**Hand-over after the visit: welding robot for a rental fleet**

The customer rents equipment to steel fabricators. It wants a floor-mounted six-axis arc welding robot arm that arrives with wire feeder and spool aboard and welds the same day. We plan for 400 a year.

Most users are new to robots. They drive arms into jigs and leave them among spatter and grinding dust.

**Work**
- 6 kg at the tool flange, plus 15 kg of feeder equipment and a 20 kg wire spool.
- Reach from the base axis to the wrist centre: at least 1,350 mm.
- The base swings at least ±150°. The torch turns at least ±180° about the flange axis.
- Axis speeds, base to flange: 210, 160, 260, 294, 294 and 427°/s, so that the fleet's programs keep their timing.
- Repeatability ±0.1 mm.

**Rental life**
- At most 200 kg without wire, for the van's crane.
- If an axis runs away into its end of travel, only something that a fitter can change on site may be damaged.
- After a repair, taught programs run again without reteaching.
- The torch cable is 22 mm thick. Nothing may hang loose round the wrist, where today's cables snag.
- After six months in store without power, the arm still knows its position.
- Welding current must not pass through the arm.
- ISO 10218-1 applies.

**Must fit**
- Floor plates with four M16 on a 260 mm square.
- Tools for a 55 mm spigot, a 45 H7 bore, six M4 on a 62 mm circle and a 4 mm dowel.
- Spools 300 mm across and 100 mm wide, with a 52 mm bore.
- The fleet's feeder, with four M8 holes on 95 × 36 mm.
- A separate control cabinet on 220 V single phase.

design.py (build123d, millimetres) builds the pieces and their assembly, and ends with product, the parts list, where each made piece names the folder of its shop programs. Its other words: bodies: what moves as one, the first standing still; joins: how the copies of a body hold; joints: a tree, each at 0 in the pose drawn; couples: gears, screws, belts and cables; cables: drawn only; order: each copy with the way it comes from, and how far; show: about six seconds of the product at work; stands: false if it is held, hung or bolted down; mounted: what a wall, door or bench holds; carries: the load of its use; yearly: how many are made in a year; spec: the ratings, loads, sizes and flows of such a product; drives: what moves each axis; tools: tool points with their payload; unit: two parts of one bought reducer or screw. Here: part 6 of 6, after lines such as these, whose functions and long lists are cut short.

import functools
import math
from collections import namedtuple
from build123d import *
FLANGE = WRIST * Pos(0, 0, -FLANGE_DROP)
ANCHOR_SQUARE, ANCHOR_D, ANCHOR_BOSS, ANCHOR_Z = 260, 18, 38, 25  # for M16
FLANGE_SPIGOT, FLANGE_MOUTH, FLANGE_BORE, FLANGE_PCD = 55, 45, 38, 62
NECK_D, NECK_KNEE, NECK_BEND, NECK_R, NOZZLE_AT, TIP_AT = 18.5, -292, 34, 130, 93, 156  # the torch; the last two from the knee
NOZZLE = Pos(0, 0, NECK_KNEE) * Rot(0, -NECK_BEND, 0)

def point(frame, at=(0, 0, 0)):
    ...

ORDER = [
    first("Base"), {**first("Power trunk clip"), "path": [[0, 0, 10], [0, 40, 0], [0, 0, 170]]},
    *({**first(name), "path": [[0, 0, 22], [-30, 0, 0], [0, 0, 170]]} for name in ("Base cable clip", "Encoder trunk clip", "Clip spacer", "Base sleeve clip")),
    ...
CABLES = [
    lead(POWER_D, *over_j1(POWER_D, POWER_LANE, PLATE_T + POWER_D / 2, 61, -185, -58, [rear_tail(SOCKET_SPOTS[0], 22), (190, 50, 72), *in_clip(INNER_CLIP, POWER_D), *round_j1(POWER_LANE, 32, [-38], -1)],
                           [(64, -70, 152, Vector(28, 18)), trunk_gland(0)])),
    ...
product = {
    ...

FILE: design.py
    # N m from motor x ratio x efficiency: J1 499, J2 795, J3 207, J4 79, J5 45, J6 11.1. The ratings are these or the gearing's, whichever is less; the drives limit the peaks.
    "drives": [
        {"joint": j, "by": [f"{j} motor-1", f"{j} rotor-1"], "rated": rated, "peak": peak, "speed": speed, "brake": True, **({"with": "J5"} if j == "J6" else {})}
        for j, rated, peak, speed in (("J1", 490, 1400, 210), ("J2", 780, 1900, 160), ("J3", 200, 600, 260), ("J4", 43, 92, 294), ("J5", 28, 57, 294), ("J6", 10, 20, 427))],
    "tools": [{"on": "Tool flange-1", "at": point(FLANGE), "payload_kg": 6}],
    "carries": [{"on": ["Tool flange-1"], "newtons": 60}, {"on": ["Feeder shelf-1"], "newtons": 150}, {"on": ["Spool hub-1"], "newtons": 200}],
    "cables": CABLES,
    "order": ORDER,
    "show": [
        {"move": {"J1": -35, "J2": -45, "J3": -10, "J4": 0, "J5": 25, "J6": 0}, "seconds": 1.3},
        {"move": {"J1": 30, "J2": -50, "J3": -3, "J4": 25, "J5": 25, "J6": 60, "spool hub": 120}, "seconds": 2.2, "steady": True},
        {"move": {"J1": 30, "J2": -30, "J3": -12, "J4": -45, "J5": 50, "J6": -170, "spool hub": 200}, "seconds": 1.5},
        {"move": {"J1": 0, "J2": 0, "J3": 0, "J4": 0, "J5": 0, "J6": 0}, "seconds": 1.2}],
    "stands": False,
    "mounted": ["Base-1"],
    "spec": {
        "grams": 175000,
        "mates": [["Base-1", f"holes {ANCHOR_SQUARE}"], ["Tool flange-1", f"PCD {FLANGE_PCD}"]],
        "flows": [{"of": "argon", "bar": 0.2, "in": point(FLANGE, (0, 0, -64)), "out": point(FLANGE * NOZZLE, (4.7, 0, 8 - TIP_AT)), "bore": 1.5}]},
}
